**Kick-off memo: elastic band shooting mech robot**

Robotics clubs and school workshops want something livelier than a buggy. We will build them a small two-legged mech robot that walks, rolls on driven wheels and shoots elastic bands at targets on an indoor floor. We plan on 40 a year.

**What it must do**
- Shoot one size 19 band (89 mm long at rest, 1.6 x 1.1 mm, under 1 g), hooked on by hand, with a cocked pull of 6 N.
- Swing its aim through 150 degrees with the feet still. Coarse aim up and down is enough.
- Take steps, and roll at 0.2 m/s on a smooth floor.
- Stand under power on an 8 degree ramp.
- Obey a laptop or phone over Wi-Fi and send back a live picture.
- Leave eight servo ports free for the clubs' own additions.
- Play in ten-minute bouts at 10 to 35 °C. One switch must cut every drive.

**What it must fit**
- Club lockers: ready to shoot, at most 420 mm high and 300 mm wide. Mass at most 2 kg.
- The packs that clubs own: two-cell lithium, 7.4 V, 1.3 Ah, 45C, 70 x 35 x 15 mm, with an XT60 plug and a balance lead for charging.
- Young hands: members will rebuild it into other robots, so legs, gun and camera must come apart without tools, with no more than 30 N.

**What it may cost**
- Parts and bought goods: 450 euro a robot.
- We are a small 3D-printing workshop. Our build plate is 150 mm square, no single shape may need more than 500 euro of tooling, and one person assembles each robot with hand tools.

Please bring a layout, a load estimate for every driven joint, and an honest list of what still has to be tested.

---

**1. What the robot has to carry**

I budget 1.6 kg, a weight of 15.7 N. Three cases size the parts: standing on both feet, standing on one during a step, and a joint jammed at its servo's stall torque. The cocked band pulls muzzle and trigger together with 6 N, so that load stays inside the gun.

**2. Wheels on the shanks, not on the feet**

A wheel fixed to the foot keeps its height above the sole, so with the sole flat it either never reaches the floor or always drags on it. I hang it on the outside of the shank instead, 55 mm behind it. The backward-bending knee lays the shank forward, which brings the tyre down behind the heel. The ankle then decides how much weight it carries.

At 60 rpm, 0.2 m/s needs a 64 mm wheel. I take 70 mm, for 0.22 m/s. The foot is 120 x 72 mm. I estimate the centre of mass at 140 mm high and 28 mm inside the footprint, so the robot tips at about atan(28/140) = 11 degrees.

**3. Fourteen cheap servos**

Each leg has hip pitch, hip yaw, knee, ankle pitch, ankle roll and a wheel. The gun has a turret and a trigger. Bus servos with feedback, at perhaps 40 euro each, would cost 560 euro and break the budget alone. Hobby servos of 40 x 20 mm, at perhaps 15 euro, leave room for the rest. The twelve that hold an angle stall at 1.9 N m, and I allow a third, 0.63 N m, as steady load.

- Knee: about 0.5 N m standing, 0.84 on one leg (estimates).
- Hip pitch and ankle pitch: less than the knee when standing, so under 2 x 0.5 = 1.0 N m with all the weight on one leg (estimate); one-leg values are to be measured.
- Ankle roll: up to 15.7 N x 70 mm = 1.1 N m on one leg.
- Hip yaw: little turning load, but about 1.4 N m of bending on one leg. On the 5.3 mm spline root round its 3 mm thread that is 1,400 / 13 = 108 MPa, or 1,900 / 13 = 146 with the hip pitch jammed, against about 300 for the brass; fatigue at the spline's notches is still to be worked out.
- Turret: even with the gun's estimated 265 g all at mid-barrel, 2.6 N x 155 mm = 0.40 N m.
- Trigger: at most 6 N x 21 mm = 0.13 N m.
- Wheels: 1.3 N m at stall gives 37 N at each tyre, so the tyres slip first. Together they grip with about 9 N, against 1.3 N of toe drag (estimates).

Knee, ankle pitch and trigger turn in forks with an acetal pin opposite the output; ankle roll has such a pin in the heel. Hip pitch, hip yaw, turret and wheels rely on the servo's own bearing.

**4. One clip for the whole robot**

Screwed joints would fail the no-tools rule. A moulded snap relies on a flexing wall, which a printed wall can't copy. So a 17 mm square plate with 45 degree flanks slides into a 3 mm deep channel, and a tongue cut free in the channel's floor clicks into a round recess in the plate. I estimate 15 to 25 N to slide it, and about 2 N m of strength. That is too near the 1.9 of a stall for a guess: clips must be broken on trial, and their lips thickened if they give way early. Cubes repeat every 27 mm.

**5. A gun that stretches the band to 190 mm**

That is 2.1 times its resting length. The 224 mm barrel would not fit our build plate even diagonally, so it is four 56 mm blocks, which clubs can also reuse. The band lies across the muzzle's open channel, slopes up over the barrel and hooks behind a square shoulder on the trigger's lever. The lever tips until the band slips off, after an estimated 55 to 75 degrees. A sliding release pin would need a guide and a linkage; this lever sits straight on its servo.

A separate elevation joint in place of the mast's top piece would add 43 mm along the mast. Leaning back 25 degrees, the robot would grow from about 380 to about 420 mm, the locker's whole height, and need a fifteenth servo. The legs tilt the body instead.

**6. A torso built round the pack**

The pack stands across the front, with foam pads before it and on top. The hip servos lie back to back behind it, and air enters through the belly beneath them. A spine on the rear wall carries the mast.

If all servos stall they draw 12 x 2.6 + 2 x 1.8 = 34.8 A. The XT60 bears 60 A in peaks, but a 10 A rocker switch can't carry this. The switch therefore only drives the gates of two MOSFETs on the controller board, behind a 20 A fuse. The board has 24 servo ports and uses 14.

**7. Printed ABS, with metal where teeth are needed**

A mould at some 3,000 euro breaks the tooling limit, and would add 75 euro to each of a year's 40 robots for one shape. There are 25 printed shapes. ABS keeps its form to about 80 °C beside warm servos, PLA only to about 50.

The spline's 25 teeth on 5.9 mm are 0.74 mm apart, too fine for our nozzles. Every lever, plate, rocker and wheel gets a brass bush.

**How the families are made**

- Cubes, blocks and bracket: filament-printed. Cubes and blocks are hollow, under a 50 degree roof that needs no support.
- Servo holders: printed at 60% infill, with the angle or the clips' tongues in the layers. Pin seats are reamed.
- Levers, rockers, output plates and hip plates: printed solid. Forks lie on their sides, so that bending runs along the layers.
- Torso, camera case, controller case, feet and wheels: printed, with ribs and posts growing upward where possible.
- Spline bushes: turned, knurled and broached brass. Pivot pins: turned acetal.
- Tyres: natural rubber, pressed in a two-plate mould.
- Controller board: four-layer FR4.
- Bought: servos, pack, camera, loudspeaker, switch, plugs, screws, E-clips and bands.

**Leads**

The leads from the legs run outside the limbs with a loop at each joint, and through a spiral wrap on each side behind the torso. Those of the hip pitch servos rise beside the mast. All servo leads enter the ports from above. A flat six-wire cable serves the camera.

**Building and service**

1. Clear supports, ream the pin holes, melt in the bushes and try every clip.
2. Centre the servos and snip off their front ears. Take the floor covers off all but the two roll servos, and screw these twelve into their holders.
3. Fit levers, output plates and wheels; press in the pins and fit their E-clips.
4. Screw the hip servos into the tub. Add pack, switch and balance plug, connect the lid and close it, then fit the hip plates.
5. Build each foot round its rocker and roll servo.
6. Clip on the legs from the hip down, each foot sliding on from outboard.
7. Add camera and mast, and plug in all leads while the controller is still clear from above. Then add turret, barrel and trigger, and wrap the leads.

Pack and fuse are changed with the lid lifted: the gun comes off, the leads are unplugged and four screws undone. A lithium pack can catch fire while charging, and must not do so inside closed ABS. A balance plug outside the torso would invite just that, so it stands in a seat beside the pack, under the lid, with its lead's slack folded round it, and the pack comes out for every charge. That is too much work after every bout: the torso needs a hatch through which the pack is unplugged and drawn out. Still to be worked out are the hatch's place, since the front wall carries the camera and the lid's seam crosses the pack, and room beside it for the XT60 joint, which sits under the controller board.

**Check against the brief**

- Band: fits by layout, but the 6 N isn't shown: on two strands of 1.76 mm² it is 1.7 MPa, and soft natural rubber at 2.1 times its length gives nearer 1. Pull and release angle to be tested; a weak pull needs a longer barrel.
- Aim sideways: met in travel, 180 degrees against 150; balance at both ends to be tested. Up and down: by leaning the body, to be tested for balance.
- Rolling: 0.22 m/s at 60 rpm; to be tested with sliding toes. Steps: to be tested.
- 8 degree ramp: about 11 estimated with the gun ahead; to be tested, also with it turned aside and with the legs at their straighter rest, which lifts the centre of mass.
- Wi-Fi and picture: the camera is drawn, the board's Wi-Fi module only specified; to be laid out and tested.
- Free ports: met, 24 - 14 = 10, where 8 are asked.
- Ten-minute bouts: the pack allows 7.8 A on average, while all servos at steady load draw 11.6 A, which would empty it in 6.7 minutes. The set poses must therefore rest the legs straighter between moves, at some cost in pace; the model has only the crouch so far. To be tested, with warmth, at 10 and 35 °C.
- One switch: met by layout, as it cuts the supply to all servo ports; to be tested.
- Size: met in the crouch with the gun ahead, about 380 of 420 mm high and 230 of 300 mm wide.
- Mass: met, about 1.6 kg estimated, and 1.76 kg with every printed wall solid, of the 2 kg allowed.
- Pack and charging: met in size and plug. The model's pack has a protection board, which the clubs' own may lack: the controller must then cut off at low voltage. Safe charging is missed until the hatch is worked out: the pack comes out only with the lid lifted, and a hurried member may charge it in the open tub.
- Apart by hand: 15 to 25 N estimated, to be tested. Leads must be unplugged and unwrapped first.
- Build plate: met; the longest piece is about 117 mm, the plate 150.
- Assembly by one person with hand tools: to be tried on the first robot.
- Cost and tooling: not costed. The servos take about 14 x 15 = 210 of the 450 euro; the rest, and the tyre's mould and the bush's broach against 500 euro a shape, must be priced before release. Hobby servos, printing and one shared clip help to keep both low.

Still open:
- Knee and ankle roll exceed steady torque during a step; hip pitch and ankle pitch may too. Their heating over a bout of steps must be worked out, and stronger servos chosen if it is too much.
- There are no brakes, so the robot sags without power. A cocked band then pulls at a trigger held by gear friction alone, and a stray shot can injure an eye. Seen from the lever's axis, the hook lies 27 degrees up and the muzzle 14 down, so the pull should turn the lever no further than about 27 + 14 = 41 degrees, short of the 55 at which the band may slip off. This must be tested with the power cut before release, and the hook reshaped if the band slips.
- There is no tilt sensor; it walks by set poses. If it falls on steps or ramp, it needs one on an I2C port.
- A jammed hip pitch servo loads the lips of the yaw servo's holder to an estimated 17 MPa across the layers, where they bear about 18. These lips must be made thicker.

**Pack fires and stray shots come first**

The model that follows doesn't have the hatch, and that holds up release. So do the trigger's test with the power cut and a full ten-minute bout with the resting poses, once they are written. The yaw holder's thicker lips and the open prices must be settled before release too.

design.py (build123d, millimetres) builds the pieces and their assembly, and ends with product, the parts list, where each made piece names the folder of its shop programs. Its other words: bodies: what moves as one, the first standing still; joins: how the copies of a body hold; joints: a tree, each at 0 in the pose drawn; holds_by: the pair that keeps a setting, or hand, or load; flexible: thin and springy; rolls: how it runs on the floor; springs: their two ends; cables: drawn only; order: each copy with the way it comes from, and how far; show: about six seconds of the product at work; along: threaded on before the wire is fixed; in_place: wound, tied or threaded where it sits; yearly: how many are made in a year; spec: the ratings, loads, sizes and flows of such a product; drives: what moves each axis; tools: tool points with their payload; balances: it walks, flies, swims or balances. Part 1 of 3:

FILE: design.py
"""A wheeled biped that shoots an elastic band, clipped together from printed modules.

The robot faces -x and its left side is -y. Each leg has hip pitch, hip yaw, knee, ankle pitch,
ankle roll and a wheel; the gun has a turret and a trigger.
"""
import functools
import math
from types import SimpleNamespace

from build123d import *


# ---------------------------------------------------------------- clip: a square dovetail plate in a channel
PLAY = 0.2  # between printed faces that slide together
CLIP_H = 3  # depth of a socket
PLATE = 17
PLATE_EDGE, PLATE_CORNER = 1.2, 1  # its corners are chamfered, to find the socket
UNDERCUT = 1.6  # the 45 degree flank
NECK = PLATE - 2 * UNDERCUT
LIP_LAND = 0.4  # a socket's lips end blunt
SOCKET_HALF = PLATE / 2 + PLAY
SOCKET_FLARE = 2.2  # of each lip, at the mouth
# Four pads under the lips bear on the plate's flanks while the two modules' faces meet, so a clip has no play;
# where a print comes out tight, they are scraped at the trial fit
PAD_AT, PAD_L, PAD_RAMP = 5.5, 3, 1.2
PAD_BITE = 0.04  # a spare socket has no tongue, and holds by the friction of its pads
DIMPLE_D, DIMPLE_H, DIMPLE_SLOPE = 10, 0.6, 30  # the round recess in each plate
# A printed wall can't flex as a moulded one does, so a tongue is cut free in the socket's floor
TONGUE_W, TONGUE_ROOT_T, TONGUE_TIP_T, TONGUE_GAP, TONGUE_ROOM = 7, 2, 1, 1.2, 2.5
# Its knob rides over the plate with 9 N, at 1.1% of strain, clicks into the recess and draws the plate home; 15 to 25 N put it on or take it off
KNOB_D, KNOB_PRESS = 1, 0.25  # it is drawn free, and is pressed back so far by the seated plate

# ---------------------------------------------------------------- cubes and blocks
CUBE = 24
CUBE_R, BLOCK_R = 3, 2
CUBE_HOLE, CUBE_HOLE_DEPTH = 5, 12
CORE, CORE_UNDER_TONGUE, ROOF_PITCH = 18, 16, 50  # cubes and blocks are hollow
BLOCK_CORE, BLOCK_CORE_X = (45, 13, 19), -25.5
CUBE_PITCH = CUBE + CLIP_H
CUBE_FACE = CUBE / 2 + CLIP_H  # centre to a socket's face
BLOCK_L = 56
BLOCK_STATIONS = (13, 41)  # from its rear face
BLOCKS = 4
BRACKET_H, BRACKET_HEAD, BRACKET_NECK = 16, 10, 19

# ---------------------------------------------------------------- standard servo; z is the output, z = 0 the top of the case
SERVO_L, SERVO_W = 40.4, 20
SERVO_NOSE = 10.1  # output axis to the nearer end
SERVO_TAIL = SERVO_L - SERVO_NOSE
SERVO_H, SERVO_CLOSED_H = 34, 36.7  # without and with its floor cover
SERVO_SEAM_Z = -12.5  # between the gear lid, which has the ears, and the middle section
SERVO_WALL, SERVO_POST, SERVO_MOUTH_H = 1.5, 5, 1.2  # the middle section's open end, which a cover's lip enters
EAR_Z, EAR_T, EAR_W, EAR_TIP = -10, 2.5, 18, 37.4
EAR_HOLES = [(-34.1, y) for y in (-5, 5)]
CASE_SCREWS = [(x, y) for x in (2.5 - SERVO_TAIL, SERVO_NOSE - 2.5) for y in (-7.5, 7.5)]
CASE_SCREW_L, CASE_SCREW_SEAT, CASE_THREAD_END = 30, -37, -5.5  # they pass the middle section and bite 5.5 mm in the gear lid
COLLAR_D, COLLAR_H = 13, 1.6
DECK_L, DECK_W, DECK_H = 32, 16, 0.6  # the raised top of the gear lid
LEAD_X, LEAD_Z = SERVO_NOSE + 1.5, -31.5  # where the lead leaves its grommet
LEAD_CLIP, LEAD_CLIP_X = 8, -17  # on the rear flank of a lever servo, behind the lever's sweep
SPLINE_D, SPLINE_ROOT, SPLINE_TEETH, SPLINE_TOP = 5.9, 5.3, 25, 5.4  # 25T servo spline, M3 centre screw
SPLINE_PLAY = 0.01  # a push fit
HUB_Z = COLLAR_H + 0.4  # underside of every hub
# The spline's teeth are finer than a nozzle, so each lever, plate and wheel has a knurled brass bush melted into it
BUSH_STEPS = [(12, 3.6), (8, 6.2), (4.4, 7.2)]  # diameter and top of flange, neck and sleeve
BUSH_PRESS, BUSH_HOLE, BUSH_LEAD_IN = 0.08, 3.2, 0.15
BUSH_RELIEF_D, BUSH_RELIEF_W = 6.1, 0.5  # room for the broach's chips
HORN_SEAT = BUSH_STEPS[-1][1]  # the centre screw's head clamps the sleeve, and laps over the plastic

# ---------------------------------------------------------------- servo holders, lever and plates
HOLDER_W = 21
HOLDER_LIP, HOLDER_TRAY = 1, 1  # as on the floor cover: a lip that locates the case, and room under the driver board
HOLDER_SOCKET_Z = -22
LEVER_HOLDER_END, LEVER_HOLDER_BACK = 39.8, 6
ANKLE_HOLDER_END, ANKLE_SOCKET_W = 41.8, 23.4  # its socket runs sideways, clear of the servo's ear
ROTATION_HOLDER_END, ROTATION_HOLDER_BACK = 43, 5
HIP_HOLDER_END, HIP_HOLDER_BACK = 37.6, 7
HIP_HOLDER_SCREWS = [(-34, -23), (-2, -38)]  # x and z, in its flank
BACK_SOCKET_X = -14
BACK_SOCKET_Z = -(SERVO_H + ROTATION_HOLDER_BACK + CLIP_H)
LEVER_T, LEVER_W, LEVER_SPAN = 3, 20, 52
LEVER_REACH, LEVER_TAIL = 19, 9
LEVER_PAD, LEVER_PAD_END = 1.2, -26  # the driven half of the bridge is thicker, for the stall torque
LEAD_WAY_R, LEAD_WAY_W = 17, 7  # a scoop in the bridge passes over the servo's lead
LEVER_MID = HUB_Z + LEVER_T - LEVER_SPAN / 2  # middle of the fork, along the servo's z
PIN_D, PIN_JOURNAL_D = 6, 8  # reamed holes; a separate stub lets the stiff printed fork onto its spline
PIN_PRESS, PIN_PLAY = 0.08, 0.06  # tight in the holder, running in the cheek
PIN_JOURNAL_L, PIN_L, PIN_CHAMFER = 7, 11.6, 0.4
PIN_END_PLAY = 0.3
E_CLIP_D, E_CLIP_BORE, E_CLIP_T, E_CLIP_MOUTH = 12, 6, 0.7, 5.3  # DIN 6799, size 6, just inside the cheek
PIN_GROOVE_Z, PIN_GROOVE_W = -LEVER_T - PIN_END_PLAY, E_CLIP_T + 0.05
OUTPUT_PLATE, OUTPUT_FACE = 20, 6.4
HIP_PLATE_Z, HIP_PLATE_FACE, HIP_HUB_D = 5.6, 9.5, 16

# ---------------------------------------------------------------- wheel
WHEEL_D, WHEEL_W, WHEEL_Z = 70, 8, 7  # over the tyre; its middle plane along the servo's z
RIM_D, RIM_T = 63, 2
BEAD_W, BEAD_H = 2.4, 1  # the tyre's rib in the rim's groove
TYRE_BORE = 61.5  # it is stretched onto the rim
WHEEL_RIBS = 6

# ---------------------------------------------------------------- foot; the origin lies under the ankle, on the foot's middle line
FOOT_PLAN = [(-88, 21), (-55, 32), (-12, 36)]  # toe, crease and rear edge of the shell
SHELL_H, SHELL_WALL, TOE_H, TOE_LEAN = 28, 2, 19.5, 3.5
SHELL_STEP = [(-31, 40), (-29.5, 23), (-36.5, 8.5)]
SOLE_T = 2.4
HEEL_END, HEEL_W, HEEL_H = 32, 68, 27
ROLL_Z = 12.5
ROLL_OUTBOARD = 14
ROCKER_FRONT, ROCKER_REAR, ROCKER_TOP, ROCKER_CHEEK = 16, 14, 4.7, 5
ROLL_SERVO_X = -(ROCKER_FRONT + HUB_Z)  # the roll servo lies under the shell
FOOT_SCREWS = [(x, side * y) for x, y in ((-66, 14), (-19, 30)) for side in (-1, 1)]
FOOT_BOSS_H, FOOT_SCREW_SEAT = 5.6, 3
FOOT_RIB_X, FOOT_RIB_W, FOOT_RIB_PLAY = -21, 4, 0.3  # across the shell, just over the roll servo's gear lid

# ---------------------------------------------------------------- torso; the origin lies between the hips
TORSO_BOTTOM, TORSO_SEAM, TORSO_TOP = -16, 25, 40
TORSO_FRONT = (-56, -61)  # each pair: at the bottom, at the top
TORSO_CORNER = (46.5, 43.5)
TORSO_CREASE = (-33, -39)
TORSO_SIDE, TORSO_REAR, TORSO_WALL = 48, 12.5, 2
TORSO_FLOOR = TORSO_BOTTOM + TORSO_WALL
BELLY_Z, BELLY_INSET = -21, 16
PANEL_X, PANEL_W, PANEL_Z = -65, 76, (-8, 36)
PANEL_SOCKET_Z = 14.5
MAST_X, MAST_Z = 32, 29  # lowest cube of the mast
SPINE_W, SPINE_TOP = 46, 41  # it carries the mast
HIP_Y, HIP_SPLAY = 69, 6  # hip cube's centre; the hip axes rise outward
HIP_SERVO_SLIDE = 4.6  # a hip servo is lowered so far inboard, and then pushed out through the wall
BELLY_VENTS, BELLY_VENT_X = 6, -18  # three rows: under each hip servo and between them
LID_SCREWS = [(-35, side * 42.3) for side in (-1, 1)]  # from above
SPINE_SCREWS = [(side * 18.5, 33) for side in (-1, 1)]  # y and z; they tie the spine's top to the lid
SCREW_GRIP = 2  # under the head of a shell screw
BATTERY, BATTERY_AT = (15, 70, 35), (-46.5, -4, -6)  # it stands on a ledge, off centre to leave room for its leads
FOAM, FOAM_FITTED, PARTITION_T = (5, 50, 12), 3.5, 1.2  # pads in front and on top take up the pack's tolerance and swelling
BATTERY_RIBS = (-26, 6)  # in the lid
SWITCH_AT = (34, 14.5)  # on the rear wall
SPEAKER_X, SPEAKER_Z = -38, 42.3
CHARGE_AT = (-45, 39, -14)  # a seat for the balance plug, on the torso's floor beside the pack

# ---------------------------------------------------------------- controller; the board's origin is its middle
CONTROLLER_X = -27
COVER, COVER_R, COVER_WALL, CONTROLLER_FLOOR = (62, 58, 13), 4, 1.6, 1.2
BOARD_WINDOWS = [(24, 10, 15.4, -12.4), (19, 10, 15.5, 12.3), (10, 6, 3.2, 14.3)]  # length, width, x and y, under the board
VENTS, VENT_PITCH = 9, 4
BOARD, BOARD_R, BOARD_Z = (56, 52, 1.6), 2, 45.4
BOARD_TOP = BOARD_Z + BOARD[2]
BOARD_HOLES = [(x, y) for x in (-24, 24) for y in (-22, 22)]
BOARD_SCREW_SEAT = 38.6  # its screws reach 4.6 into the cover
PIN_PITCH, HEADER_PIN, HEADER_BASE, PLUG_H = 2.54, 0.64, 2.5, 14  # 0.1 inch pin headers
PORTS, PORT_Y = 12, 21  # ports a side, and their middle (plus) row
CAMERA_PORT, CAMERA_WIRES = (0.9, 0), 6
ANALOG_PORT, ANALOG_PORTS = (-23, 0), 8
I2C_PORT, I2C_PINS, I2C_PORTS = (-2, -12.05), 4, 3
BATTERY_PORT, SPEAKER_PORT, SWITCH_PORT, FUSE_AT = (12.4, -12.4), (23.7, -13), (3.2, 14.3), (15.5, 12.3)  # under the board
HEADER_HOLE, POWER_HOLE, PH_HOLE = 1, 4.5, 0.8

# ---------------------------------------------------------------- camera; the origin is the middle of its front bottom edge
CAMERA_L, CAMERA_W, CAMERA_BASE_H, CAMERA_DECK = 46, 34, 16.4, 24
CAMERA_WALL, CAMERA_FLOOR, HOOD_L, LENS_Z, LENS_D = 2, 8, 21, 26, 8
CAMERA_SOCKET_X = 35
CAMERA_NOTCH = (9, 4.5, 10)  # half widths at top and bottom, and the bottom's height
CAMERA_SCREWS, CAMERA_SCREW_SEAT = [(27, -12.5), (27, 12.5)], 11.4
SENSOR_X, SENSOR_BOARD = 8, 20

# ---------------------------------------------------------------- bought parts and wiring
BAND_T, BAND_W, BAND_PULL = 1.1, 1.6, 6  # size 19 elastic band, 89 mm long at rest; newtons when cocked
POWER_SOCKET, POWER_PITCH, POWER_PIN, POWER_GRIP = (15.6, 8.1, 15.5), 7.2, 4.3, 8  # XT60
PH_PITCH, PH_PIN, SPEAKER_POLES, SWITCH_POLES = 2, 0.6, 2, 3  # JST PH; the pole counts differ, so that no two plugs can be swapped
CHARGE_PLUG, CHARGE_PITCH = (8.3, 4.1, 7.5), 2.5  # JST XH cable housing, the balance lead of a two-cell pack
SOCKET_WALL, SOCKET_FLOOR, PLUG_GRIP = 0.7, 2, 3
CONTACT_PRESS = 0.04  # a plug's contacts are sprung
LEAD_D, CORE_D = 2.6, 1.2  # a servo's lead, and each of its three cores
LEAD_LOOP = 15  # the right leg stands folded back, so its knee and roll leads hang in wider loops, as slack for the hip's forward swing
RIBBON_D, RIBBON_PITCH, POWER_WIRE_D, THIN_WIRE_D = 1.2, 1.27, 3.4, 1  # the pack's leads are 14 AWG
WRAP_BORE, WRAP_WALL, WRAP_W, WRAP_PITCH, WRAP_L = 6.4, 0.8, 5.5, 12, 48  # wound tight, it presses into the five leads
WRAP_AT, WRAP_LEAN = (35, 27, 58), 38  # upper end of each leg's wrap, behind the torso
SPEAKER_D = 28  # outside diameter
SPEAKER_H = 5  # depth over all
SPEAKER_RIM = 2  # width of the gasket on the rim
SPEAKER_RIM_H = 0.6  # gasket thickness
SPEAKER_TRAY = 2.6  # basket depth, rim to floor
SPEAKER_FLOOR = 22  # diameter of the basket's floor
SPEAKER_CUP = 13.5  # magnet cup diameter
SPEAKER_VENT = 2.2  # vents in the floor
ROCKER_SWITCH_L = 21  # rim length, in front of the panel
ROCKER_SWITCH_W = 15  # rim width
ROCKER_SWITCH_RIM = 2  # rim thickness
ROCKER_SWITCH_CUT_L = 19.2  # cut-out length
ROCKER_SWITCH_CUT_W = 13  # cut-out width
ROCKER_SWITCH_PANEL_MIN = 0.8  # thinnest panel
ROCKER_SWITCH_PANEL_MAX = 2.5  # thickest panel
ROCKER_SWITCH_DEPTH = 12.5  # body depth behind the panel's front, without the tabs
ROCKER_SWITCH_TILT = 10  # tilt of the rocker to either side
ROCKER_SWITCH_TAB_W = 4.8  # width of the push-on tabs
ROCKER_SWITCH_TAB_L = 7.5  # length of the tabs
ROCKER_SWITCH_TABS = [[0, 0], [7, 0]]  # tabs' places, x and y

# ---------------------------------------------------------------- pose, in degrees from the straight leg
LEFT_POSE = dict(hip=-6.3, yaw=-0.8, knee=45.2, ankle=-63.6, roll=10.2)
RIGHT_POSE = dict(hip=-28.55, yaw=4.25, knee=58.29, ankle=-54.12, roll=-0.66)  # both soles and both tyres on the floor
TURRET_ANGLE, TRIGGER_ANGLE = -7, 6
LEFT_FOOT_AT = (-20, -38, 0)

X, Y, Z = Vector(1, 0, 0), Vector(0, 1, 0), Vector(0, 0, 1)
BASE = (Align.CENTER, Align.CENTER, Align.MIN)
HANG = (Align.CENTER, Align.CENTER, Align.MAX)


def frame(origin=(0, 0, 0), x=X, z=Z):
    return Plane(origin, x_dir=x, z_dir=z).location


def block(x, y, z):
    """A box between the given pairs of coordinates."""
    (x0, x1), (y0, y1), (z0, z1) = sorted(x), sorted(y), sorted(z)
    return Solid.make_box(x1 - x0, y1 - y0, z1 - z0, Plane((x0, y0, z0)))


def mirrored(half):
    """A closed outline from its points on the +y side."""
    return [*((x, -y) for x, y in half), *reversed(half)]


def end_socket(end):
    return frame((-end, 0, HOLDER_SOCKET_Z), Y, -X)


# The sockets that have a tongue, each in its own piece's coordinates.
CUBE_SOCKET = Pos(0, 0, CUBE_FACE)
SIDE_SOCKET = frame(X * CUBE_FACE, -Z, X)
KNEE_SOCKET, INNER_SOCKET = frame(Z * CUBE_FACE, -Y, Z), frame(Y * CUBE_FACE, -Z, Y)
BLOCK_SOCKET = frame((-BLOCK_L, 0, 0), Y, -X)
BRACKET_SOCKET = frame((0, 0, BRACKET_H), -X)
LEVER_SOCKET, ROTATION_SOCKET = end_socket(LEVER_HOLDER_END), end_socket(ROTATION_HOLDER_END)
ANKLE_SOCKET = frame((-ANKLE_HOLDER_END, 0, HOLDER_SOCKET_Z), Z, -X)
BACK_SOCKET = frame((BACK_SOCKET_X, 0, BACK_SOCKET_Z), Y, -Z)
PANEL_SOCKET = frame((PANEL_X, 0, PANEL_SOCKET_Z), Z, -X)
MAST_SOCKET = frame((MAST_X - CUBE / 2, 0, MAST_Z), Y, X)
CAMERA_SOCKET = frame((CAMERA_SOCKET_X, 0, 0), X, -Z)
# The mouths of the pivot pin's holes, each in its servo's frame.
HOLDER_PIN_SEAT = frame((0, 0, -SERVO_H - LEVER_HOLDER_BACK), z=-Z)
ROCKER_PIN_SEAT = Pos(0, 0, HUB_Z + ROCKER_FRONT + ROCKER_REAR)
LEVER_BEARING = frame((0, 0, LEVER_MID - LEVER_SPAN / 2), z=-Z)


# ================================================================ shared features
def slope_run(height):
    return height / math.tan(math.radians(DIMPLE_SLOPE))


@functools.cache
def clip_plate(hook=False):
    """The male clip, standing on z = 0. As a hook for the band it has a square shoulder in place of the flank."""
    top = UNDERCUT + PLATE_EDGE
    with BuildPart() as plate:
        with BuildSketch():
            RectangleRounded(NECK, NECK, 1) if hook else Rectangle(NECK, NECK)
        extrude(amount=UNDERCUT, taper=0 if hook else -45)
        with Locations((0, 0, UNDERCUT)):
            Box(PLATE, PLATE, PLATE_EDGE, align=BASE)
        with BuildSketch() as outline:
            Rectangle(PLATE + 2, PLATE + 2)
            chamfer(outline.vertices(), PLATE_CORNER + 2)
        extrude(amount=top, mode=Mode.INTERSECT)
        with Locations((0, 0, top)):
            Cone(DIMPLE_D / 2 - slope_run(DIMPLE_H), DIMPLE_D / 2, DIMPLE_H, align=HANG, mode=Mode.SUBTRACT)
    return plate.part


@functools.cache
def clip_channel(mouth, end, bite, flare=True):
    """The room of a female clip under z = 0; the plate slides in from the face at x = mouth."""
    lip = NECK / 2 + PLAY + LIP_LAND
    with BuildPart() as room:
        with BuildSketch(Plane.YZ.offset(-end)):
            Polygon((0, -CLIP_H), (SOCKET_HALF, -CLIP_H), (SOCKET_HALF, -UNDERCUT), (lip, -LIP_LAND), (lip, 0), (0, 0), align=None)
            mirror(about=Plane.YZ)
        extrude(amount=end + mouth + 1)
        for side in (-1, 1):
            with BuildSketch(Plane.XY.offset(-LIP_LAND)):
                crest, foot = side * (lip - PLAY - bite), side * (lip + PLAY)
                for x in (-PAD_AT, PAD_AT):
                    Polygon((x - PAD_L / 2, crest), (x + PAD_L / 2, crest), (x + PAD_L / 2 + 2 * PAD_RAMP, foot), (x - PAD_L / 2 - 2 * PAD_RAMP, foot), align=None)
            extrude(amount=math.sqrt(2) * UNDERCUT, dir=(0, side, -1), mode=Mode.SUBTRACT)
        if flare:
            with BuildSketch():
                Polygon(*mirrored([(mouth - SOCKET_FLARE - 1, lip - 1), (mouth, lip + SOCKET_FLARE), (mouth + 1, lip + SOCKET_FLARE)]), align=None)
            extrude(amount=CLIP_H, dir=-Z)
    return room.part


def spare_socket(mouth, end=PLATE / 2, flare=True):
    return clip_channel(mouth, end, PAD_BITE, flare)


@functools.cache
def clip_socket(mouth=CUBE / 2, end=PLATE / 2, turn=0):
    """A channel with a tongue in its floor. One that runs through has a low stop. The tongue's root lies toward the mouth, unless it is turned."""
    knob_h = CLIP_H - UNDERCUT - PLATE_EDGE + DIMPLE_H + KNOB_PRESS
    knob_r = KNOB_D / 2 + slope_run(knob_h)
    knob_x = slope_run(DIMPLE_H) + KNOB_D / 2 - DIMPLE_D / 2
    root, tip, half = PLATE / 2 - knob_x, -knob_r - PLAY, TONGUE_W / 2
    with BuildPart() as slot:  # from the knob, on the floor
        add(block((tip - TONGUE_GAP, root), (-half - TONGUE_GAP, half + TONGUE_GAP), (-TONGUE_ROOM, TONGUE_TIP_T)))
        with BuildSketch(Plane.XZ):
            Polygon((tip, 0), (tip, -TONGUE_TIP_T), (0, -TONGUE_TIP_T), (root, -TONGUE_ROOT_T), (root, 0), align=None)
        extrude(amount=half, both=True, mode=Mode.SUBTRACT)
    with BuildPart() as room:
        add(clip_channel(mouth, end, 0))
        with Locations(Location((knob_x, 0, -CLIP_H), (0, 0, turn))):
            add(slot.part)
            Cone(knob_r, KNOB_D / 2, knob_h, align=BASE, mode=Mode.SUBTRACT)
        if end > PLATE / 2:
            add(block((-end, -PLATE / 2), (-5, 5), (-CLIP_H, -UNDERCUT)), mode=Mode.SUBTRACT)
    return room.part


def spline_points(play=0):
    radii = (SPLINE_D / 2 + play, SPLINE_ROOT / 2 + play)
    return [(radii[k % 2] * math.cos(k * math.pi / SPLINE_TEETH), radii[k % 2] * math.sin(k * math.pi / SPLINE_TEETH)) for k in range(2 * SPLINE_TEETH)]


def spline_outline(play=0):
    with BuildSketch() as star:
        Polygon(*spline_points(play), align=None)
    return star.sketch


def bush_body(press=0):
    with BuildPart() as body:
        with Locations((0, 0, HUB_Z)):
            for d, top in BUSH_STEPS:
                Cylinder((d + press * (top < HORN_SEAT)) / 2, top - HUB_Z, align=BASE)
    return body.part


@functools.cache
def bush_seat():
    """The room for a spline bush and the head of its centre screw, with a lead-in."""
    flange = BUSH_STEPS[0][0] / 2
    with BuildPart() as room:
        add(bush_body())
        with Locations((0, 0, HUB_Z)):
            Cone(flange + 0.3, flange, 0.3, align=BASE)
        with Locations((0, 0, HORN_SEAT)):
            Cylinder(3.1, 6, align=BASE)
    return room.part


def make_spline_bush():
    """Its floor sits on the spline's end; its flange is knurled."""
    with BuildPart() as bush:
        add(bush_body(BUSH_PRESS))
        extrude(Pos(0, 0, HUB_Z) * spline_outline(SPLINE_PLAY), SPLINE_TOP - HUB_Z, mode=Mode.SUBTRACT)
        with Locations((0, 0, SPLINE_TOP)):
            Cylinder(BUSH_RELIEF_D / 2, BUSH_RELIEF_W, align=HANG, mode=Mode.SUBTRACT)
        with Locations((0, 0, HUB_Z)):
            mouth = SPLINE_D / 2 + BUSH_LEAD_IN
            Cone(mouth, mouth - 1, 1, align=BASE, mode=Mode.SUBTRACT)
            Cylinder(BUSH_HOLE / 2, HORN_SEAT, align=BASE, mode=Mode.SUBTRACT)
    return bush.part


def pilot(d, depth):
    """The pilot hole for a tapping screw, below z = 0."""
    return Solid.make_cylinder(round(0.4 * d, 2), depth, -Plane.XY)


# ================================================================ cubes and blocks
def core(length, width, height):
    """A hollow whose gabled roof, toward +z, is printed without support."""
    eaves = height / 2 - width / 2 * math.tan(math.radians(ROOF_PITCH))
    with BuildPart() as room:
        with BuildSketch(Plane.YZ):
            Polygon((-width / 2, -height / 2), (width / 2, -height / 2), (width / 2, eaves), (0, height / 2), (-width / 2, eaves), align=None)
        extrude(amount=length / 2, both=True)
    return room.part


CORE_SHIFT = (CORE_UNDER_TONGUE - CORE) / 2  # away from each socket


def plated_cube():
    """Five plates, and stock for a socket on +z."""
    with BuildPart() as cube:
        add(block((-CUBE / 2, CUBE / 2), (-CUBE / 2, CUBE / 2), (-CUBE / 2, CUBE_FACE)))
        fillet(cube.edges(), CUBE_R)
        with Locations(*[frame(way * CUBE / 2, along, way) for way, along in ((X, Y), (-X, Y), (Y, X), (-Y, X), (-Z, X))]):
            add(clip_plate())
    return cube.part


def make_cube():
    with BuildPart() as cube:
        add(plated_cube())
        with Locations(CUBE_SOCKET):
            add(clip_socket(), mode=Mode.SUBTRACT)
        with Locations(frame(Z * CORE_SHIFT, X, Y)):
            add(core(CORE, CORE_UNDER_TONGUE, CORE), mode=Mode.SUBTRACT)
    return cube.part


def make_end_cube():
    """Four plates, a spare socket on +z, and a socket on +x that takes the hip's plate."""
    with BuildPart() as cube:
        add(block((-CUBE / 2, CUBE_FACE), (-CUBE / 2, CUBE / 2), (-CUBE / 2, CUBE_FACE)))
        fillet(cube.edges(), CUBE_R)
        with Locations(*[frame(way * CUBE / 2, along, way) for way, along in ((-X, Y), (Y, X), (-Y, X), (-Z, X))]):
            add(clip_plate())
        with Locations(CUBE_SOCKET):
            add(spare_socket(CUBE_FACE), mode=Mode.SUBTRACT)
            Hole(CUBE_HOLE / 2, CUBE_HOLE_DEPTH)
        with Locations(SIDE_SOCKET):
            add(clip_socket(), mode=Mode.SUBTRACT)
        with Locations(frame((X + Z) * CORE_SHIFT, Z, Y)):
            add(core(CORE_UNDER_TONGUE, CORE_UNDER_TONGUE, CORE), mode=Mode.SUBTRACT)
    return cube.part


def make_trigger_cube():
    """Its spare socket is a plain channel."""
    with BuildPart() as cube:
        add(plated_cube())
        with Locations(CUBE_SOCKET):
            add(spare_socket(CUBE / 2, CUBE_FACE), mode=Mode.SUBTRACT)
        with Locations(frame(z=-Z)):
            add(core(CORE, CORE, CORE), mode=Mode.SUBTRACT)
    return cube.part


def make_shank_cube():
    """Plates on +x, -x and -y, sockets on the other three faces."""
    with BuildPart() as cube:
        add(block((-CUBE / 2, CUBE / 2), (-CUBE / 2, CUBE_FACE), (-CUBE_FACE, CUBE_FACE)))
        fillet(cube.edges(), CUBE_R)
        with Locations(*[frame(way * CUBE / 2, Z, way) for way in (X, -X, -Y)]):
            add(clip_plate())
        with Locations(KNEE_SOCKET):
            add(clip_socket(), mode=Mode.SUBTRACT)
        with Locations(INNER_SOCKET):
            add(clip_socket(CUBE_FACE), mode=Mode.SUBTRACT)
        with Locations(frame(-Z * CUBE_FACE, -Y, -Z)):
            add(spare_socket(CUBE / 2), mode=Mode.SUBTRACT)
            Hole(CUBE_HOLE / 2, CUBE_HOLE_DEPTH)
        with Locations(frame((Y + Z) * CORE_SHIFT, Z, X)):
            add(core(CORE_UNDER_TONGUE, CORE_UNDER_TONGUE, CORE), mode=Mode.SUBTRACT)
    return cube.part


def make_barrel_block():
    """Two stations long: plates behind, above and below, a socket in front, channels in both sides."""
    with BuildPart() as bar:
        add(block((-BLOCK_L, 0), (-CUBE / 2, CUBE / 2), (-CUBE / 2, CUBE / 2)))
        fillet(bar.edges().filter_by(Axis.X), BLOCK_R)
        chamfer(bar.faces().filter_by(Axis.X).edges(), 0.5)
        with Locations(frame(x=Y, z=X), *[frame((-x, 0, side * CUBE / 2), X, side * Z) for x in BLOCK_STATIONS for side in (-1, 1)]):
            add(clip_plate())
        with Locations(BLOCK_SOCKET):
            add(clip_socket(end=CUBE / 2), mode=Mode.SUBTRACT)
        with Locations(*[frame((-x, side * CUBE / 2, 0), Z, side * Y) for x in BLOCK_STATIONS for side in (-1, 1)]):
            add(spare_socket(CUBE / 2, CUBE / 2, flare=False), mode=Mode.SUBTRACT)
        with Locations(*[frame((-x, CUBE / 2, 0), Z, Y) for x in BLOCK_STATIONS]):
            Hole(CUBE_HOLE / 2, CUBE_HOLE_DEPTH)
        with Locations((BLOCK_CORE_X, 0, 0)):
            add(core(*BLOCK_CORE), mode=Mode.SUBTRACT)
    return bar.part


def make_turret_bracket():
    with BuildPart() as bracket:
        with BuildSketch():
            RectangleRounded(BRACKET_NECK, BRACKET_NECK, BLOCK_R)
        extrude(amount=BRACKET_H - BRACKET_HEAD)
        with BuildSketch(Plane.XY.offset(BRACKET_H)):
            RectangleRounded(CUBE, CUBE, BLOCK_R)
        extrude(amount=-BRACKET_HEAD)
        with Locations(frame(z=-Z)):
            add(clip_plate())
        with Locations(BRACKET_SOCKET):
            add(clip_socket(), mode=Mode.SUBTRACT)
    return bracket.part


# ================================================================ servo modules, all in the servo's frame
def servo_mouth(inset=0):
    """The opening of the middle section, between its four screw posts."""
    length, width = SERVO_L - 2 * inset, SERVO_W - 2 * inset
    with BuildSketch() as mouth:
        with Locations((SERVO_NOSE - SERVO_L / 2, 0)):
            Rectangle(length - 2 * SERVO_WALL, width - 2 * SERVO_POST)
            Rectangle(length - 2 * SERVO_POST, width - 2 * SERVO_WALL)
    return mouth.sketch


def holder(end, back):
    """An angle that takes the place of the servo's floor cover, on the four case screws, and carries its ear."""
    rear = -SERVO_H - back
    with BuildPart() as angle:
        with BuildSketch(Plane.XZ) as side:
            nose, tail = SERVO_NOSE + PLAY, -SERVO_TAIL - PLAY
            Polygon((-end, rear), (nose, rear), (nose, -SERVO_H), (tail, -SERVO_H), (tail, EAR_Z), (-end, EAR_Z), align=None)
            fillet(side.vertices().sort_by_distance((-end, rear, 0))[0], 3)
        extrude(amount=HOLDER_W / 2, both=True)
        flanks = angle.faces().filter_by(Axis.Y).edges().filter_by(lambda edge: edge.center().X < 0)
        chamfer(flanks.filter_by(lambda edge: edge.center().Z < rear + 3 or edge.center().X < 1 - end), 0.6)
        extrude(Pos(0, 0, -SERVO_H) * servo_mouth(PLAY), HOLDER_LIP)
        extrude(Pos(0, 0, -SERVO_H - HOLDER_TRAY) * servo_mouth(PLAY + HOLDER_LIP), HOLDER_TRAY + HOLDER_LIP, mode=Mode.SUBTRACT)
        with BuildSketch(Plane.XY.offset(CASE_SCREW_SEAT)):  # pockets for the heads of the case screws, open to the sides
            for x, y in CASE_SCREWS:
                with Locations((x + 1 if x > 0 else x, y + math.copysign(1.5, y))):
                    RectangleRounded(6.6 if x > 0 else 4.6, 7.6, 2.2)
        extrude(amount=-back, mode=Mode.SUBTRACT)
        with Locations(*[(x, y, -SERVO_H) for x, y in CASE_SCREWS]):
            Hole(1.2, back)
        with Locations(*[(x, y, EAR_Z) for x, y in EAR_HOLES]):
            add(pilot(2.9, 7.5), mode=Mode.SUBTRACT)
    return angle.part


def pivot_holder(end):
    """A holder with a seat for the pivot pin, in line with the output, and an oval recess in its back."""
    with BuildPart() as part:
        add(holder(end, LEVER_HOLDER_BACK))
        with Locations(HOLDER_PIN_SEAT):
            CounterSinkHole(PIN_D / 2, PIN_D / 2 + 0.3, LEVER_HOLDER_BACK, 90)
        with BuildSketch(Plane.XY.offset(-SERVO_H - LEVER_HOLDER_BACK)):
            with Locations((EAR_HOLES[0][0], 0)):
                SlotOverall(10, 4, rotation=90)
        extrude(amount=1.5, mode=Mode.SUBTRACT)
    return part.part


def make_lever_holder():
    with BuildPart() as part:
        add(pivot_holder(LEVER_HOLDER_END))
        with Locations(LEVER_SOCKET):
            add(clip_socket(HOLDER_W / 2), mode=Mode.SUBTRACT)
    return part.part


def make_ankle_holder():
    """Its socket opens outboard, so that the foot slides on and off sideways, between its own shell and heel."""
    with BuildPart() as part:
        add(pivot_holder(ANKLE_HOLDER_END))
        with BuildSketch(Plane.XY.offset(EAR_Z)):  # cheeks behind the socket's lips
            shoulder = 2 * CLIP_H - ANKLE_HOLDER_END
            Polygon(*mirrored([(-ANKLE_HOLDER_END, ANKLE_SOCKET_W / 2), (shoulder, ANKLE_SOCKET_W / 2), (shoulder + 2, HOLDER_W / 2 - 0.2)]), align=None)
            Rectangle(2 * ANKLE_HOLDER_END - 2, HOLDER_W - 4, mode=Mode.SUBTRACT)
        extrude(amount=CUBE, dir=-Z)
        with Locations(ANKLE_SOCKET):  # its tongue is turned away from the ear screws
            add(clip_socket(EAR_Z - HOLDER_SOCKET_Z, turn=180), mode=Mode.SUBTRACT)
    return part.part


def make_rotation_holder():
    with BuildPart() as part:
        add(holder(ROTATION_HOLDER_END, ROTATION_HOLDER_BACK))
        with BuildSketch(Plane.XY.offset(BACK_SOCKET_Z)):
            with Locations((BACK_SOCKET_X, 0)):
                RectangleRounded(CUBE - 1.6, HOLDER_W, 1)
        extrude(amount=CLIP_H + 1)
        with BuildSketch(Plane.XZ) as crest:  # the end wall rises to the level of the back socket
            with Locations((-SERVO_TAIL - PLAY, BACK_SOCKET_Z)):
                Rectangle(9, CLIP_H + 1, align=(Align.MAX, Align.MIN))
            fillet(crest.vertices().group_by(Axis.Y)[0], 2.5)
        extrude(amount=HOLDER_W / 2, both=True)
        with Locations(ROTATION_SOCKET, BACK_SOCKET):
            add(clip_socket(HOLDER_W / 2), mode=Mode.SUBTRACT)
    return part.part


def make_hip_holder():
    """It is screwed to the torso's floor by either flank"""
    with BuildPart() as part:
        add(holder(HIP_HOLDER_END, HIP_HOLDER_BACK))
        with Locations(*[frame((x, HOLDER_W / 2, z), X, Y) for x, z in HIP_HOLDER_SCREWS]):
            add(pilot(2.9, HOLDER_W), mode=Mode.SUBTRACT)
    return part.part


def fork(plate):
    top, bottom = LEVER_MID + LEVER_SPAN / 2, LEVER_MID - LEVER_SPAN / 2
    with BuildPart() as lever:
        add(block((-LEVER_TAIL, LEVER_REACH), (-LEVER_W / 2, LEVER_W / 2), (bottom, top)))
        fillet(lever.edges().filter_by(Axis.Z).group_by(Axis.X)[0], 3)
        fillet(lever.edges().filter_by(Axis.Y).group_by(Axis.X)[-1], 3.5)
        with BuildSketch(Plane.XZ):
            with Locations((-LEVER_T, LEVER_MID)):
                RectangleRounded(2 * LEVER_REACH, LEVER_SPAN - 2 * LEVER_T, 1)
        extrude(amount=LEVER_W, both=True, mode=Mode.SUBTRACT)
        add(block((LEVER_REACH - LEVER_T - LEVER_PAD, LEVER_REACH - LEVER_T), (-LEVER_W / 2, LEVER_W / 2), (LEVER_PAD_END, top - 1)))
        with Locations((0, 0, LEAD_Z)):
            Cylinder(LEAD_WAY_R, LEAD_WAY_W, mode=Mode.SUBTRACT)
        with BuildSketch(Plane.XY.offset(top)):  # a window through both cheeks
            with Locations((10.3, 0)):
                Rectangle(5.4, 12)
        extrude(amount=-LEVER_SPAN, mode=Mode.SUBTRACT)
        with Locations((0, 0, top)):
            Cone(6.4, 5.2, 3, align=BASE)
        add(bush_seat(), mode=Mode.SUBTRACT)
        with Locations(LEVER_BEARING):
            CounterSinkHole(PIN_JOURNAL_D / 2, PIN_JOURNAL_D / 2 + 0.3, LEVER_T, 90)
        with Locations(frame((LEVER_REACH, 0, LEVER_MID), Y, X)):
            add(plate)
    return lever.part


def make_u_lever():
    return fork(clip_plate())


def make_trigger_lever():
    """The cocked band lies behind the square shoulder of its plate, and is drawn into the corner"""
    return fork(clip_plate(hook=True))


def make_pivot_pin():
    """Its spigot is pressed in up to the shoulder; the journal's end is flush with the cheek."""
    with BuildPart() as pin:
        Cylinder((PIN_D + PIN_PRESS) / 2, PIN_L, align=HANG)
        chamfer(pin.edges().sort_by(Axis.Z)[0], PIN_CHAMFER)
        Cylinder((PIN_JOURNAL_D - PIN_PLAY) / 2, PIN_JOURNAL_L, align=HANG)
        with BuildSketch(Plane.XY.offset(PIN_GROOVE_Z)):
            Circle(PIN_JOURNAL_D / 2)
            Circle(E_CLIP_BORE / 2, mode=Mode.SUBTRACT)
        extrude(amount=-PIN_GROOVE_W, mode=Mode.SUBTRACT)
    return pin.part


def make_output_plate():
    with BuildPart() as plate:
        with BuildSketch(Plane.XY.offset(HUB_Z)):
            RectangleRounded(OUTPUT_PLATE, OUTPUT_PLATE, BLOCK_R)
        extrude(amount=OUTPUT_FACE - HUB_Z)
        with Locations((0, 0, OUTPUT_FACE)):
            add(clip_plate())
        add(bush_seat(), mode=Mode.SUBTRACT)
    return plate.part


def make_hip_plate():
    with BuildPart() as plate:
        with BuildSketch(Plane.XY.offset(HIP_PLATE_Z)):
            RectangleRounded(CUBE, CUBE, 4)
        extrude(amount=HIP_PLATE_FACE - HIP_PLATE_Z)
        with Locations((0, 0, HUB_Z)):
            Cylinder(HIP_HUB_D / 2, HIP_PLATE_Z - HUB_Z, align=BASE)
        with Locations((0, 0, HIP_PLATE_FACE)):
            add(clip_plate())
        add(bush_seat(), mode=Mode.SUBTRACT)
    return plate.part


def make_wheel():
    inner = RIM_D / 2 - RIM_T
    with BuildPart() as wheel:
        with Locations((0, 0, WHEEL_Z)):
            Cylinder(RIM_D / 2, WHEEL_W)
            Cylinder(inner, WHEEL_W, mode=Mode.SUBTRACT)
        with BuildSketch(Plane.XZ):
            with Locations((RIM_D / 2, WHEEL_Z)):
                Rectangle(2 * BEAD_H, BEAD_W)
        revolve(axis=Axis.Z, mode=Mode.SUBTRACT)
        with BuildSketch(Plane.XY.offset(WHEEL_Z)):  # web, with a curved slot between each two ribs
            Circle(inner)
            with PolarLocations(0, WHEEL_RIBS):
                SlotArc(Edge.make_circle(25, start_angle=14, end_angle=46), 4, mode=Mode.SUBTRACT)
            with PolarLocations(11, 2, 30):
                Circle(1.6, mode=Mode.SUBTRACT)
        extrude(amount=-2)
        with BuildSketch(Plane.XY.offset(WHEEL_Z)):  # ribs, and the ring round the hub
            with PolarLocations(inner / 2, WHEEL_RIBS):
                Rectangle(inner + 1, 1.4)
            Circle(8)
            Circle(6.8, mode=Mode.SUBTRACT)
        extrude(amount=3)
        with Locations((0, 0, HUB_Z)):
            Cylinder(4.6, WHEEL_Z + WHEEL_W / 2 - HUB_Z, align=BASE)
            Cylinder(8, WHEEL_Z - HUB_Z, align=BASE)
        add(bush_seat(), mode=Mode.SUBTRACT)
    return wheel.part


def make_tyre():
    with BuildPart() as tyre:
        with BuildSketch(Plane.XZ) as section:
            with Locations((TYRE_BORE / 2, 0)):
                Rectangle((WHEEL_D - TYRE_BORE) / 2, WHEEL_W, align=(Align.MIN, Align.CENTER))
            fillet(section.vertices().group_by(Axis.X)[-1], 2.5)
            with Locations((TYRE_BORE / 2, 0)):
                Rectangle(2 * BEAD_H, BEAD_W)
        revolve(axis=Axis.Z)
    return tyre.part


# ================================================================ foot
def make_ankle_rocker():
    """A short fork on the roll servo, in that servo's frame; its clip points along +y."""
    length = ROCKER_FRONT + ROCKER_REAR
    with BuildPart() as rocker:
        with BuildSketch(Plane.XY.offset(HUB_Z)):
            Circle(7)
            Polygon((-7, 0), (7, 0), (LEVER_W / 2, ROCKER_TOP - LEVER_T), (LEVER_W / 2, ROCKER_TOP), (-LEVER_W / 2, ROCKER_TOP),
                    (-LEVER_W / 2, ROCKER_TOP - LEVER_T), align=None)
            with Locations((0, ROCKER_TOP)):
                Rectangle(LEVER_W, LEVER_T, align=(Align.CENTER, Align.MIN), mode=Mode.SUBTRACT)
        extrude(amount=length)
        with Locations((0, 0, HUB_Z)):  # a disc round the bush, just clear of the holder
            Cylinder(8.5, ROCKER_FRONT - ANKLE_SOCKET_W / 2 - 0.3, align=BASE)
        add(block((-LEVER_W, LEVER_W), (-LEVER_W, -2), (HORN_SEAT + 2, HUB_Z + length - ROCKER_CHEEK)), mode=Mode.SUBTRACT)
        add(bush_seat(), mode=Mode.SUBTRACT)
        with Locations(ROCKER_PIN_SEAT):  # the pin's seat runs through, as the way for the centre screw
            CounterSinkHole(PIN_D / 2, PIN_D / 2 + 0.3, HUB_Z + length - HORN_SEAT, 90)
        with Locations(frame((0, ROCKER_TOP, HUB_Z + ROCKER_FRONT), X, Y)):
            add(clip_plate())
    return rocker.part


def foot_plan(inset):
    (toe, toe_y), (mid, mid_y), (rear, rear_y) = FOOT_PLAN
    with BuildSketch() as plan:
        with BuildLine():
            for side in (-1, 1):
                ThreePointArc((toe + inset, side * (toe_y - 0.6 * inset)), (mid, side * (mid_y - inset)), (rear, side * (rear_y - inset)))
            Line((toe + inset, 0.6 * inset - toe_y), (toe + inset, toe_y - 0.6 * inset))
            Line((rear, inset - rear_y), (rear, rear_y - inset))
        make_face()
    return plan.sketch


def foot_body(inset):
    """The wedge of the foot's shell, or the room in it."""
    (toe, _), (crease, _), (rear, _) = FOOT_PLAN
    with BuildPart() as body:
        extrude(foot_plan(inset), SHELL_H, dir=Z)
        with BuildSketch(Plane.XZ) as side:
            top = SHELL_H - inset
            Polygon((toe + inset, 0), (rear, 0), (rear, top), (crease + 2, top), (toe + TOE_LEAN + inset, TOE_H - 0.8 * inset), align=None)
            fillet(side.vertices().sort_by_distance((crease, top, 0))[0], 40)
        extrude(amount=HEEL_W, both=True, mode=Mode.INTERSECT)
        ends = body.faces().sort_by(Axis.X)[-1].edges() + body.faces().sort_by(Axis.Z)[0].edges()
        corners = body.edges().filter_by(lambda edge: edge not in ends and (abs(edge.center().Y) > 1 or edge.center().X < toe + 8))
        fillet(corners, 3.2 - inset)
    return body.part


def make_foot_shell():
    with BuildPart() as shell:
        add(foot_body(0))
        add(foot_body(SHELL_WALL), mode=Mode.SUBTRACT)
        with BuildSketch(Plane.XY.offset(SHELL_H)):  # the toe cap lies a step below the instep
            Polygon(*mirrored([*reversed(SHELL_STEP), (FOOT_PLAN[0][0], HEEL_W)]), align=None)
        extrude(amount=0.6, both=True, mode=Mode.SUBTRACT)
        # a rib holds the roll servo's case down on the sole against its own torque
        with BuildSketch(Plane.XY.offset(ROLL_Z + SERVO_W / 2 + FOOT_RIB_PLAY)):
            with Locations((FOOT_RIB_X, 0)):
                Rectangle(FOOT_RIB_W, 2 * FOOT_PLAN[-1][1])
        add(extrude(amount=SHELL_H, mode=Mode.PRIVATE) & foot_body(SHELL_WALL / 2))
        for x, y in FOOT_SCREWS:
            with BuildSketch(Plane.XY.offset(FOOT_BOSS_H)):
                with Locations((x, y)):
                    Circle(3.3)
                    if abs(y) > 20:  # the rear bosses are lugs on the wall
                        with Locations((0, math.copysign(2.3, y))):
                            Rectangle(6.6, 4.6)
            add(extrude(amount=9 if abs(y) > 20 else SHELL_H, mode=Mode.PRIVATE) & foot_body(SHELL_WALL / 2))
        with Locations(*[frame((x, y, FOOT_BOSS_H), z=-Z) for x, y in FOOT_SCREWS]):
            add(pilot(2.9, 8), mode=Mode.SUBTRACT)
    return shell.part


def roll_servo_in_foot(side):
    return frame((ROLL_SERVO_X, side * ROLL_OUTBOARD, ROLL_Z), side * Y, X)


def heel_pin_in_foot(side):
    return frame((ROCKER_REAR + PIN_JOURNAL_L, side * ROLL_OUTBOARD, ROLL_Z), Z, X)


def make_left_sole():
    rear, rear_y = FOOT_PLAN[-1]
    heel = ROCKER_REAR + PIN_END_PLAY
    with BuildPart() as sole:
        extrude(foot_plan(SHELL_WALL + 0.3), SOLE_T, dir=Z)
        fillet(sole.edges().filter_by(Axis.Z).group_by(Axis.X)[0], 2)
        split(bisect_by=Plane.YZ.offset(FOOT_PLAN[0][0] + SHELL_WALL + 0.8))  # clear of the leaning toe
        add(block((rear, rear + 1), (3 - rear_y, rear_y - 3), (0, SOLE_T)))
        with BuildSketch() as tail:
            Polygon(*mirrored([(rear + 0.3, rear_y), (HEEL_END, HEEL_W / 2)]), align=None)
            fillet(tail.vertices().group_by(Axis.X)[-1], 4)
        extrude(amount=HEEL_H, dir=Z)
        add(block((rear, heel), (-HEEL_W, HEEL_W), (SOLE_T + 2, HEEL_H)), mode=Mode.SUBTRACT)
        add(block((rear, heel), (6 - rear_y, rear_y - 6), (SOLE_T, HEEL_H)), mode=Mode.SUBTRACT)
        with BuildSketch(Plane.YZ):  # the heel's top corners are cut off
            with Locations(*[(side * rear_y, HEEL_H + 1) for side in (-1, 1)]):
                Rectangle(13, 13, rotation=45)
        extrude(amount=HEEL_END, mode=Mode.SUBTRACT)
        # the heel is hollow from below, and has a niche through which the pin's clip is reached
        add(block((heel + 2.5, HEEL_END - 2.5), (10 - ROLL_OUTBOARD, HEEL_W / 2 - 6), (0, HEEL_H - 4)), mode=Mode.SUBTRACT)
        niche = E_CLIP_D / 2 + 1
        add(block((heel, ROCKER_REAR + PIN_JOURNAL_L - LEVER_T), (-ROLL_OUTBOARD - niche, niche - ROLL_OUTBOARD), (0, ROLL_Z + niche + 0.1)), mode=Mode.SUBTRACT)
        with Locations(heel_pin_in_foot(-1)):
            CounterSinkHole(PIN_JOURNAL_D / 2, PIN_JOURNAL_D / 2 + 0.3, PIN_JOURNAL_L, 90)
            Cylinder(PIN_JOURNAL_D / 2 + 0.8, HEEL_END, align=BASE, mode=Mode.SUBTRACT)
        with Locations(roll_servo_in_foot(-1)):  # a post for the servo's ear, and a fence round its case
            add(block((-EAR_TIP, -SERVO_TAIL - PLAY), (-SERVO_W / 2, ROLL_Z), (EAR_Z + EAR_T, 1.5)))
            add(block((-SERVO_TAIL, SERVO_NOSE + 2), (ROLL_Z - 6, ROLL_Z), (-SERVO_CLOSED_H - 2.2, -SERVO_CLOSED_H - PLAY)))
            add(block((SERVO_NOSE + PLAY, SERVO_NOSE + 2), (ROLL_Z - 6, ROLL_Z), (-SERVO_CLOSED_H - PLAY, -12)))
        with Locations(*[roll_servo_in_foot(-1) * frame((x, y, EAR_Z + EAR_T), z=-Z) for x, y in EAR_HOLES]):
            add(pilot(2.9, 8.2), mode=Mode.SUBTRACT)
        with Locations(*[(x, y, 0) for x, y in FOOT_SCREWS]):
            Cylinder(3.3, FOOT_BOSS_H, align=BASE)
        with BuildSketch():
            with Locations(*FOOT_SCREWS):
                Circle(4.3)
            add(foot_plan(SHELL_WALL + 0.3), mode=Mode.INTERSECT)
        extrude(amount=FOOT_BOSS_H - 1, dir=Z)
        with Locations(*[frame((x, y, 0), z=-Z) for x, y in FOOT_SCREWS]):
            CounterBoreHole(1.6, 2.9, FOOT_SCREW_SEAT, FOOT_BOSS_H)
    return sole.part


def make_right_sole():
    with BuildPart() as sole:
        add(mirror(make_left_sole(), Plane.XZ, mode=Mode.PRIVATE))
    return sole.part


# ================================================================ torso
def torso_outline(z, inset=0, rear_inset=None):
    """The torso's section at height z: the front leans forward and the sides flare to a crease."""
    share = (z - TORSO_BOTTOM) / (TORSO_TOP - TORSO_BOTTOM)
    front, corner, crease = (low + (high - low) * share for low, high in (TORSO_FRONT, TORSO_CORNER, TORSO_CREASE))
    rear = TORSO_REAR - (inset if rear_inset is None else rear_inset)
    with BuildSketch(Plane.XY.offset(z)) as outline:
        Polygon(*mirrored([(front + inset, corner - inset), (crease + inset / 2, TORSO_SIDE - inset), (rear, TORSO_SIDE - inset)]), align=None)
        fillet(outline.vertices().group_by(Axis.X)[0], max(7 - inset, 3))
        fillet(outline.vertices().group_by(Axis.X)[-1], max(2.5 - inset, 0.3))
    return outline.sketch


def torso_loft(*sections):
    return Solid.make_loft([torso_outline(*section).face().outer_wire() for section in sections], ruled=True)

@functools.cache
def front_panel():
    """The raised panel with its two spare sockets."""
    with BuildPart() as panel:
        add(block((PANEL_X, TORSO_FRONT[0] + 1), (-PANEL_W / 2, PANEL_W / 2), PANEL_Z))
        chamfer(panel.faces().sort_by(Axis.X)[0].edges(), 0.8)
        with Locations(*[frame((PANEL_X, side * CUBE_PITCH, PANEL_SOCKET_Z), Z, -X) for side in (-1, 1)]):
            add(spare_socket(TORSO_TOP, flare=False), mode=Mode.SUBTRACT)
    return panel.part


def panel_socket():
    """The middle socket runs up through the lid; its tongue lies across it, in the layers."""
    return PANEL_SOCKET * clip_socket(PANEL_Z[1] - PANEL_SOCKET_Z, turn=90)


def hip_axis(side):
    return Pos(0, side * HIP_Y, 0) * Rot(side * HIP_SPLAY, 0, 0)


def hip_servo_seat(side):
    return frame((0, -side * (CUBE_FACE + HIP_PLATE_FACE), 0), X, side * Y)


def hip_screw_seats(side):
    """In the hip servo's frame, under the torso's floor."""
    return [frame((x, side * (HOLDER_W / 2 + SCREW_GRIP), z), X, side * Y) for x, z in HIP_HOLDER_SCREWS]


def screw_way(head_room):
    """The hole for a shell screw, from the face that its head bears on."""
    return Solid.make_cylinder(1.6, SCREW_GRIP + 0.1, -Plane.XY).fuse(Solid.make_cylinder(3, head_room))


LID_SCREW_SEATS = [Pos(x, y, TORSO_SEAM + SCREW_GRIP) for x, y in LID_SCREWS]
SPINE_SCREW_SEATS = [frame((TORSO_REAR + SCREW_GRIP, y, z), Y, X) for y, z in SPINE_SCREWS]
BATTERY_FRONT, BATTERY_REAR = (BATTERY_AT[0] + side * BATTERY[0] / 2 for side in (-1, 1))
BATTERY_LEFT, BATTERY_RIGHT = (BATTERY_AT[1] + side * BATTERY[1] / 2 for side in (-1, 1))
BATTERY_TOP = BATTERY_AT[2] + BATTERY[2]
BATTERY_PADS = [Pos(BATTERY_FRONT - FOAM_FITTED, BATTERY_AT[1], BATTERY_AT[2] + BATTERY[2] / 2), frame((BATTERY_AT[0], sum(BATTERY_RIBS) / 2, BATTERY_TOP), Z, X)]


def make_torso_tub():
    mast_face, ledge = MAST_X - CUBE / 2, BATTERY_AT[2]
    with BuildPart() as tub:
        add(torso_loft((BELLY_Z, BELLY_INSET, 3), (TORSO_BOTTOM,), (TORSO_SEAM - 0.4,), (TORSO_SEAM, 0.4)))
        add(front_panel() & block((-100, 0), (-50, 50), (BELLY_Z, TORSO_SEAM)))
        add(torso_loft((TORSO_FLOOR, TORSO_WALL), (TORSO_SEAM, TORSO_WALL)), mode=Mode.SUBTRACT)
        add(panel_socket(), mode=Mode.SUBTRACT)
        with BuildSketch(Plane.XZ.offset(-TORSO_SIDE - 1)):  # a fine seam runs down each side's crease
            (low, high), rise = TORSO_CREASE, TORSO_TOP - TORSO_BOTTOM
            with Locations(Location(((low + high) / 2, TORSO_BOTTOM + rise / 2), math.degrees(math.atan2(low - high, rise)))):
                Rectangle(0.5, 2 * rise)
        seam = extrude(amount=1.3, mode=Mode.SUBTRACT)
        mirror(seam, Plane.XZ, mode=Mode.SUBTRACT)
        # the spine carries the mast's socket, and leads the gun's moment into the rear wall and the lid
        with BuildSketch(Plane.XZ):
            Polygon((TORSO_REAR - 1, TORSO_BOTTOM), (TORSO_REAR, TORSO_BOTTOM), (mast_face, TORSO_BOTTOM + 8), (mast_face, SPINE_TOP), (TORSO_REAR, SPINE_TOP),
                    (TORSO_REAR, TORSO_SEAM), (TORSO_REAR - 1, TORSO_SEAM), align=None)
        extrude(amount=SPINE_W / 2, both=True)
        with Locations(MAST_SOCKET):
            add(clip_socket(SPINE_W / 2), mode=Mode.SUBTRACT)
        with Locations(*SPINE_SCREW_SEATS):
            add(screw_way(CUBE), mode=Mode.SUBTRACT)
        # beds for the hip holders, and ways for the servos' outputs and leads
        for side in (-1, 1):
            with Locations(hip_axis(side) * hip_servo_seat(side)):
                add(block((-HIP_HOLDER_END - PLAY, TORSO_REAR - TORSO_WALL), (0, side * HOLDER_W / 2), (-SERVO_H - HIP_HOLDER_BACK - HIP_SERVO_SLIDE, 0)), mode=Mode.SUBTRACT)
                Cylinder(HIP_HUB_D / 2 + 0.5, 10, align=BASE, mode=Mode.SUBTRACT)
                add(block((COLLAR_D / 2 - DECK_L - PLAY, COLLAR_D / 2 + PLAY), (-DECK_W / 2 - PLAY, DECK_W / 2 + PLAY), (0, DECK_H + PLAY)), mode=Mode.SUBTRACT)
                add(block((-14, 0), (-5.3, 5.3), (0, COLLAR_H + PLAY)), mode=Mode.SUBTRACT)
                add(block((SERVO_NOSE, mast_face + 1), (-4.5, 4.5), (LEAD_Z - 2.5, LEAD_Z + 4.5)), mode=Mode.SUBTRACT)  # its plug passes here
            add(block((SERVO_NOSE, LEAD_X + PLAY), (side * 5, side * 17), (-10, TORSO_SEAM)), mode=Mode.SUBTRACT)  # its grommet comes down here
            with Locations(*[hip_axis(side) * hip_servo_seat(side) * seat for seat in hip_screw_seats(side)]):
                add(screw_way(6), mode=Mode.SUBTRACT)
        add(block((-HIP_HOLDER_END - PLAY, TORSO_REAR - TORSO_WALL), (-2.5, 2.5), (BELLY_Z + 2.6, TORSO_FLOOR)), mode=Mode.SUBTRACT)  # where the two beds meet
        with BuildSketch(Plane.XY.offset(BELLY_Z)):  # air comes in under and between the servos, and leaves by the controller's vents
            with Locations((BELLY_VENT_X, 0)):
                with GridLocations(VENT_PITCH, 21, BELLY_VENTS, 3):
                    Rectangle(2, 14)
        extrude(amount=TORSO_FLOOR - BELLY_Z, mode=Mode.SUBTRACT)
        # battery pocket: a ledge, a flat partition toward the servos, end stops, and a seat for the foam pad
        add(block((TORSO_FRONT[0] + 1, BATTERY_REAR), (BATTERY_LEFT - 2, BATTERY_RIGHT + 2), (TORSO_FLOOR, ledge + 6)))
        add(block((BATTERY_REAR, BATTERY_REAR + PARTITION_T), (2 - TORSO_SIDE, BATTERY_RIGHT + 2), (TORSO_FLOOR, TORSO_SEAM - 3)))
        add(block((BATTERY_FRONT - FOAM_FITTED, BATTERY_REAR), (BATTERY_LEFT + 4, BATTERY_RIGHT - 4), (ledge, TORSO_SEAM)), mode=Mode.SUBTRACT)
        add(block((BATTERY_FRONT - 1.2, BATTERY_REAR), (BATTERY_LEFT - 0.5, BATTERY_RIGHT + 0.5), (ledge, TORSO_SEAM)), mode=Mode.SUBTRACT)
        with BuildSketch(Plane.XY.offset(TORSO_FLOOR)):  # the ledge is cored out to flat-topped ribs
            with Locations(BATTERY_AT[:2]):
                with GridLocations(0, 17, 1, 4):
                    RectangleRounded(BATTERY[0] - 4, 13, 2)
        extrude(amount=ledge - TORSO_FLOOR, mode=Mode.SUBTRACT)
        with Locations(frame((TORSO_REAR, *SWITCH_AT), Y, X)):
            Box(ROCKER_SWITCH_CUT_L + 0.2, ROCKER_SWITCH_CUT_W, 2 * TORSO_WALL + 0.2, mode=Mode.SUBTRACT)
        # seat for the balance plug, under the lid, so that the pack can't be charged in the closed torso
        length, width, height = CHARGE_PLUG
        with Locations(CHARGE_AT):
            Box(length + 3.2, width + 3.2, height - PLUG_GRIP, align=BASE)
            add(keyed_body(length, width - CONTACT_PRESS, height), mode=Mode.SUBTRACT)
        for x, y in LID_SCREWS:  # lugs for the lid's screws
            with BuildSketch(Plane.YZ.offset(x)):
                wall, inner = math.copysign(TORSO_SIDE - 1, y), y - math.copysign(3.3, y)
                Polygon((wall, TORSO_SEAM), (inner, TORSO_SEAM), (inner, TORSO_SEAM - 8), (wall, TORSO_SEAM - 16), align=None)
            extrude(amount=3.3, both=True)
            with Locations((x, y, TORSO_SEAM)):
                add(pilot(2.9, 8.2), mode=Mode.SUBTRACT)
    return tub.part
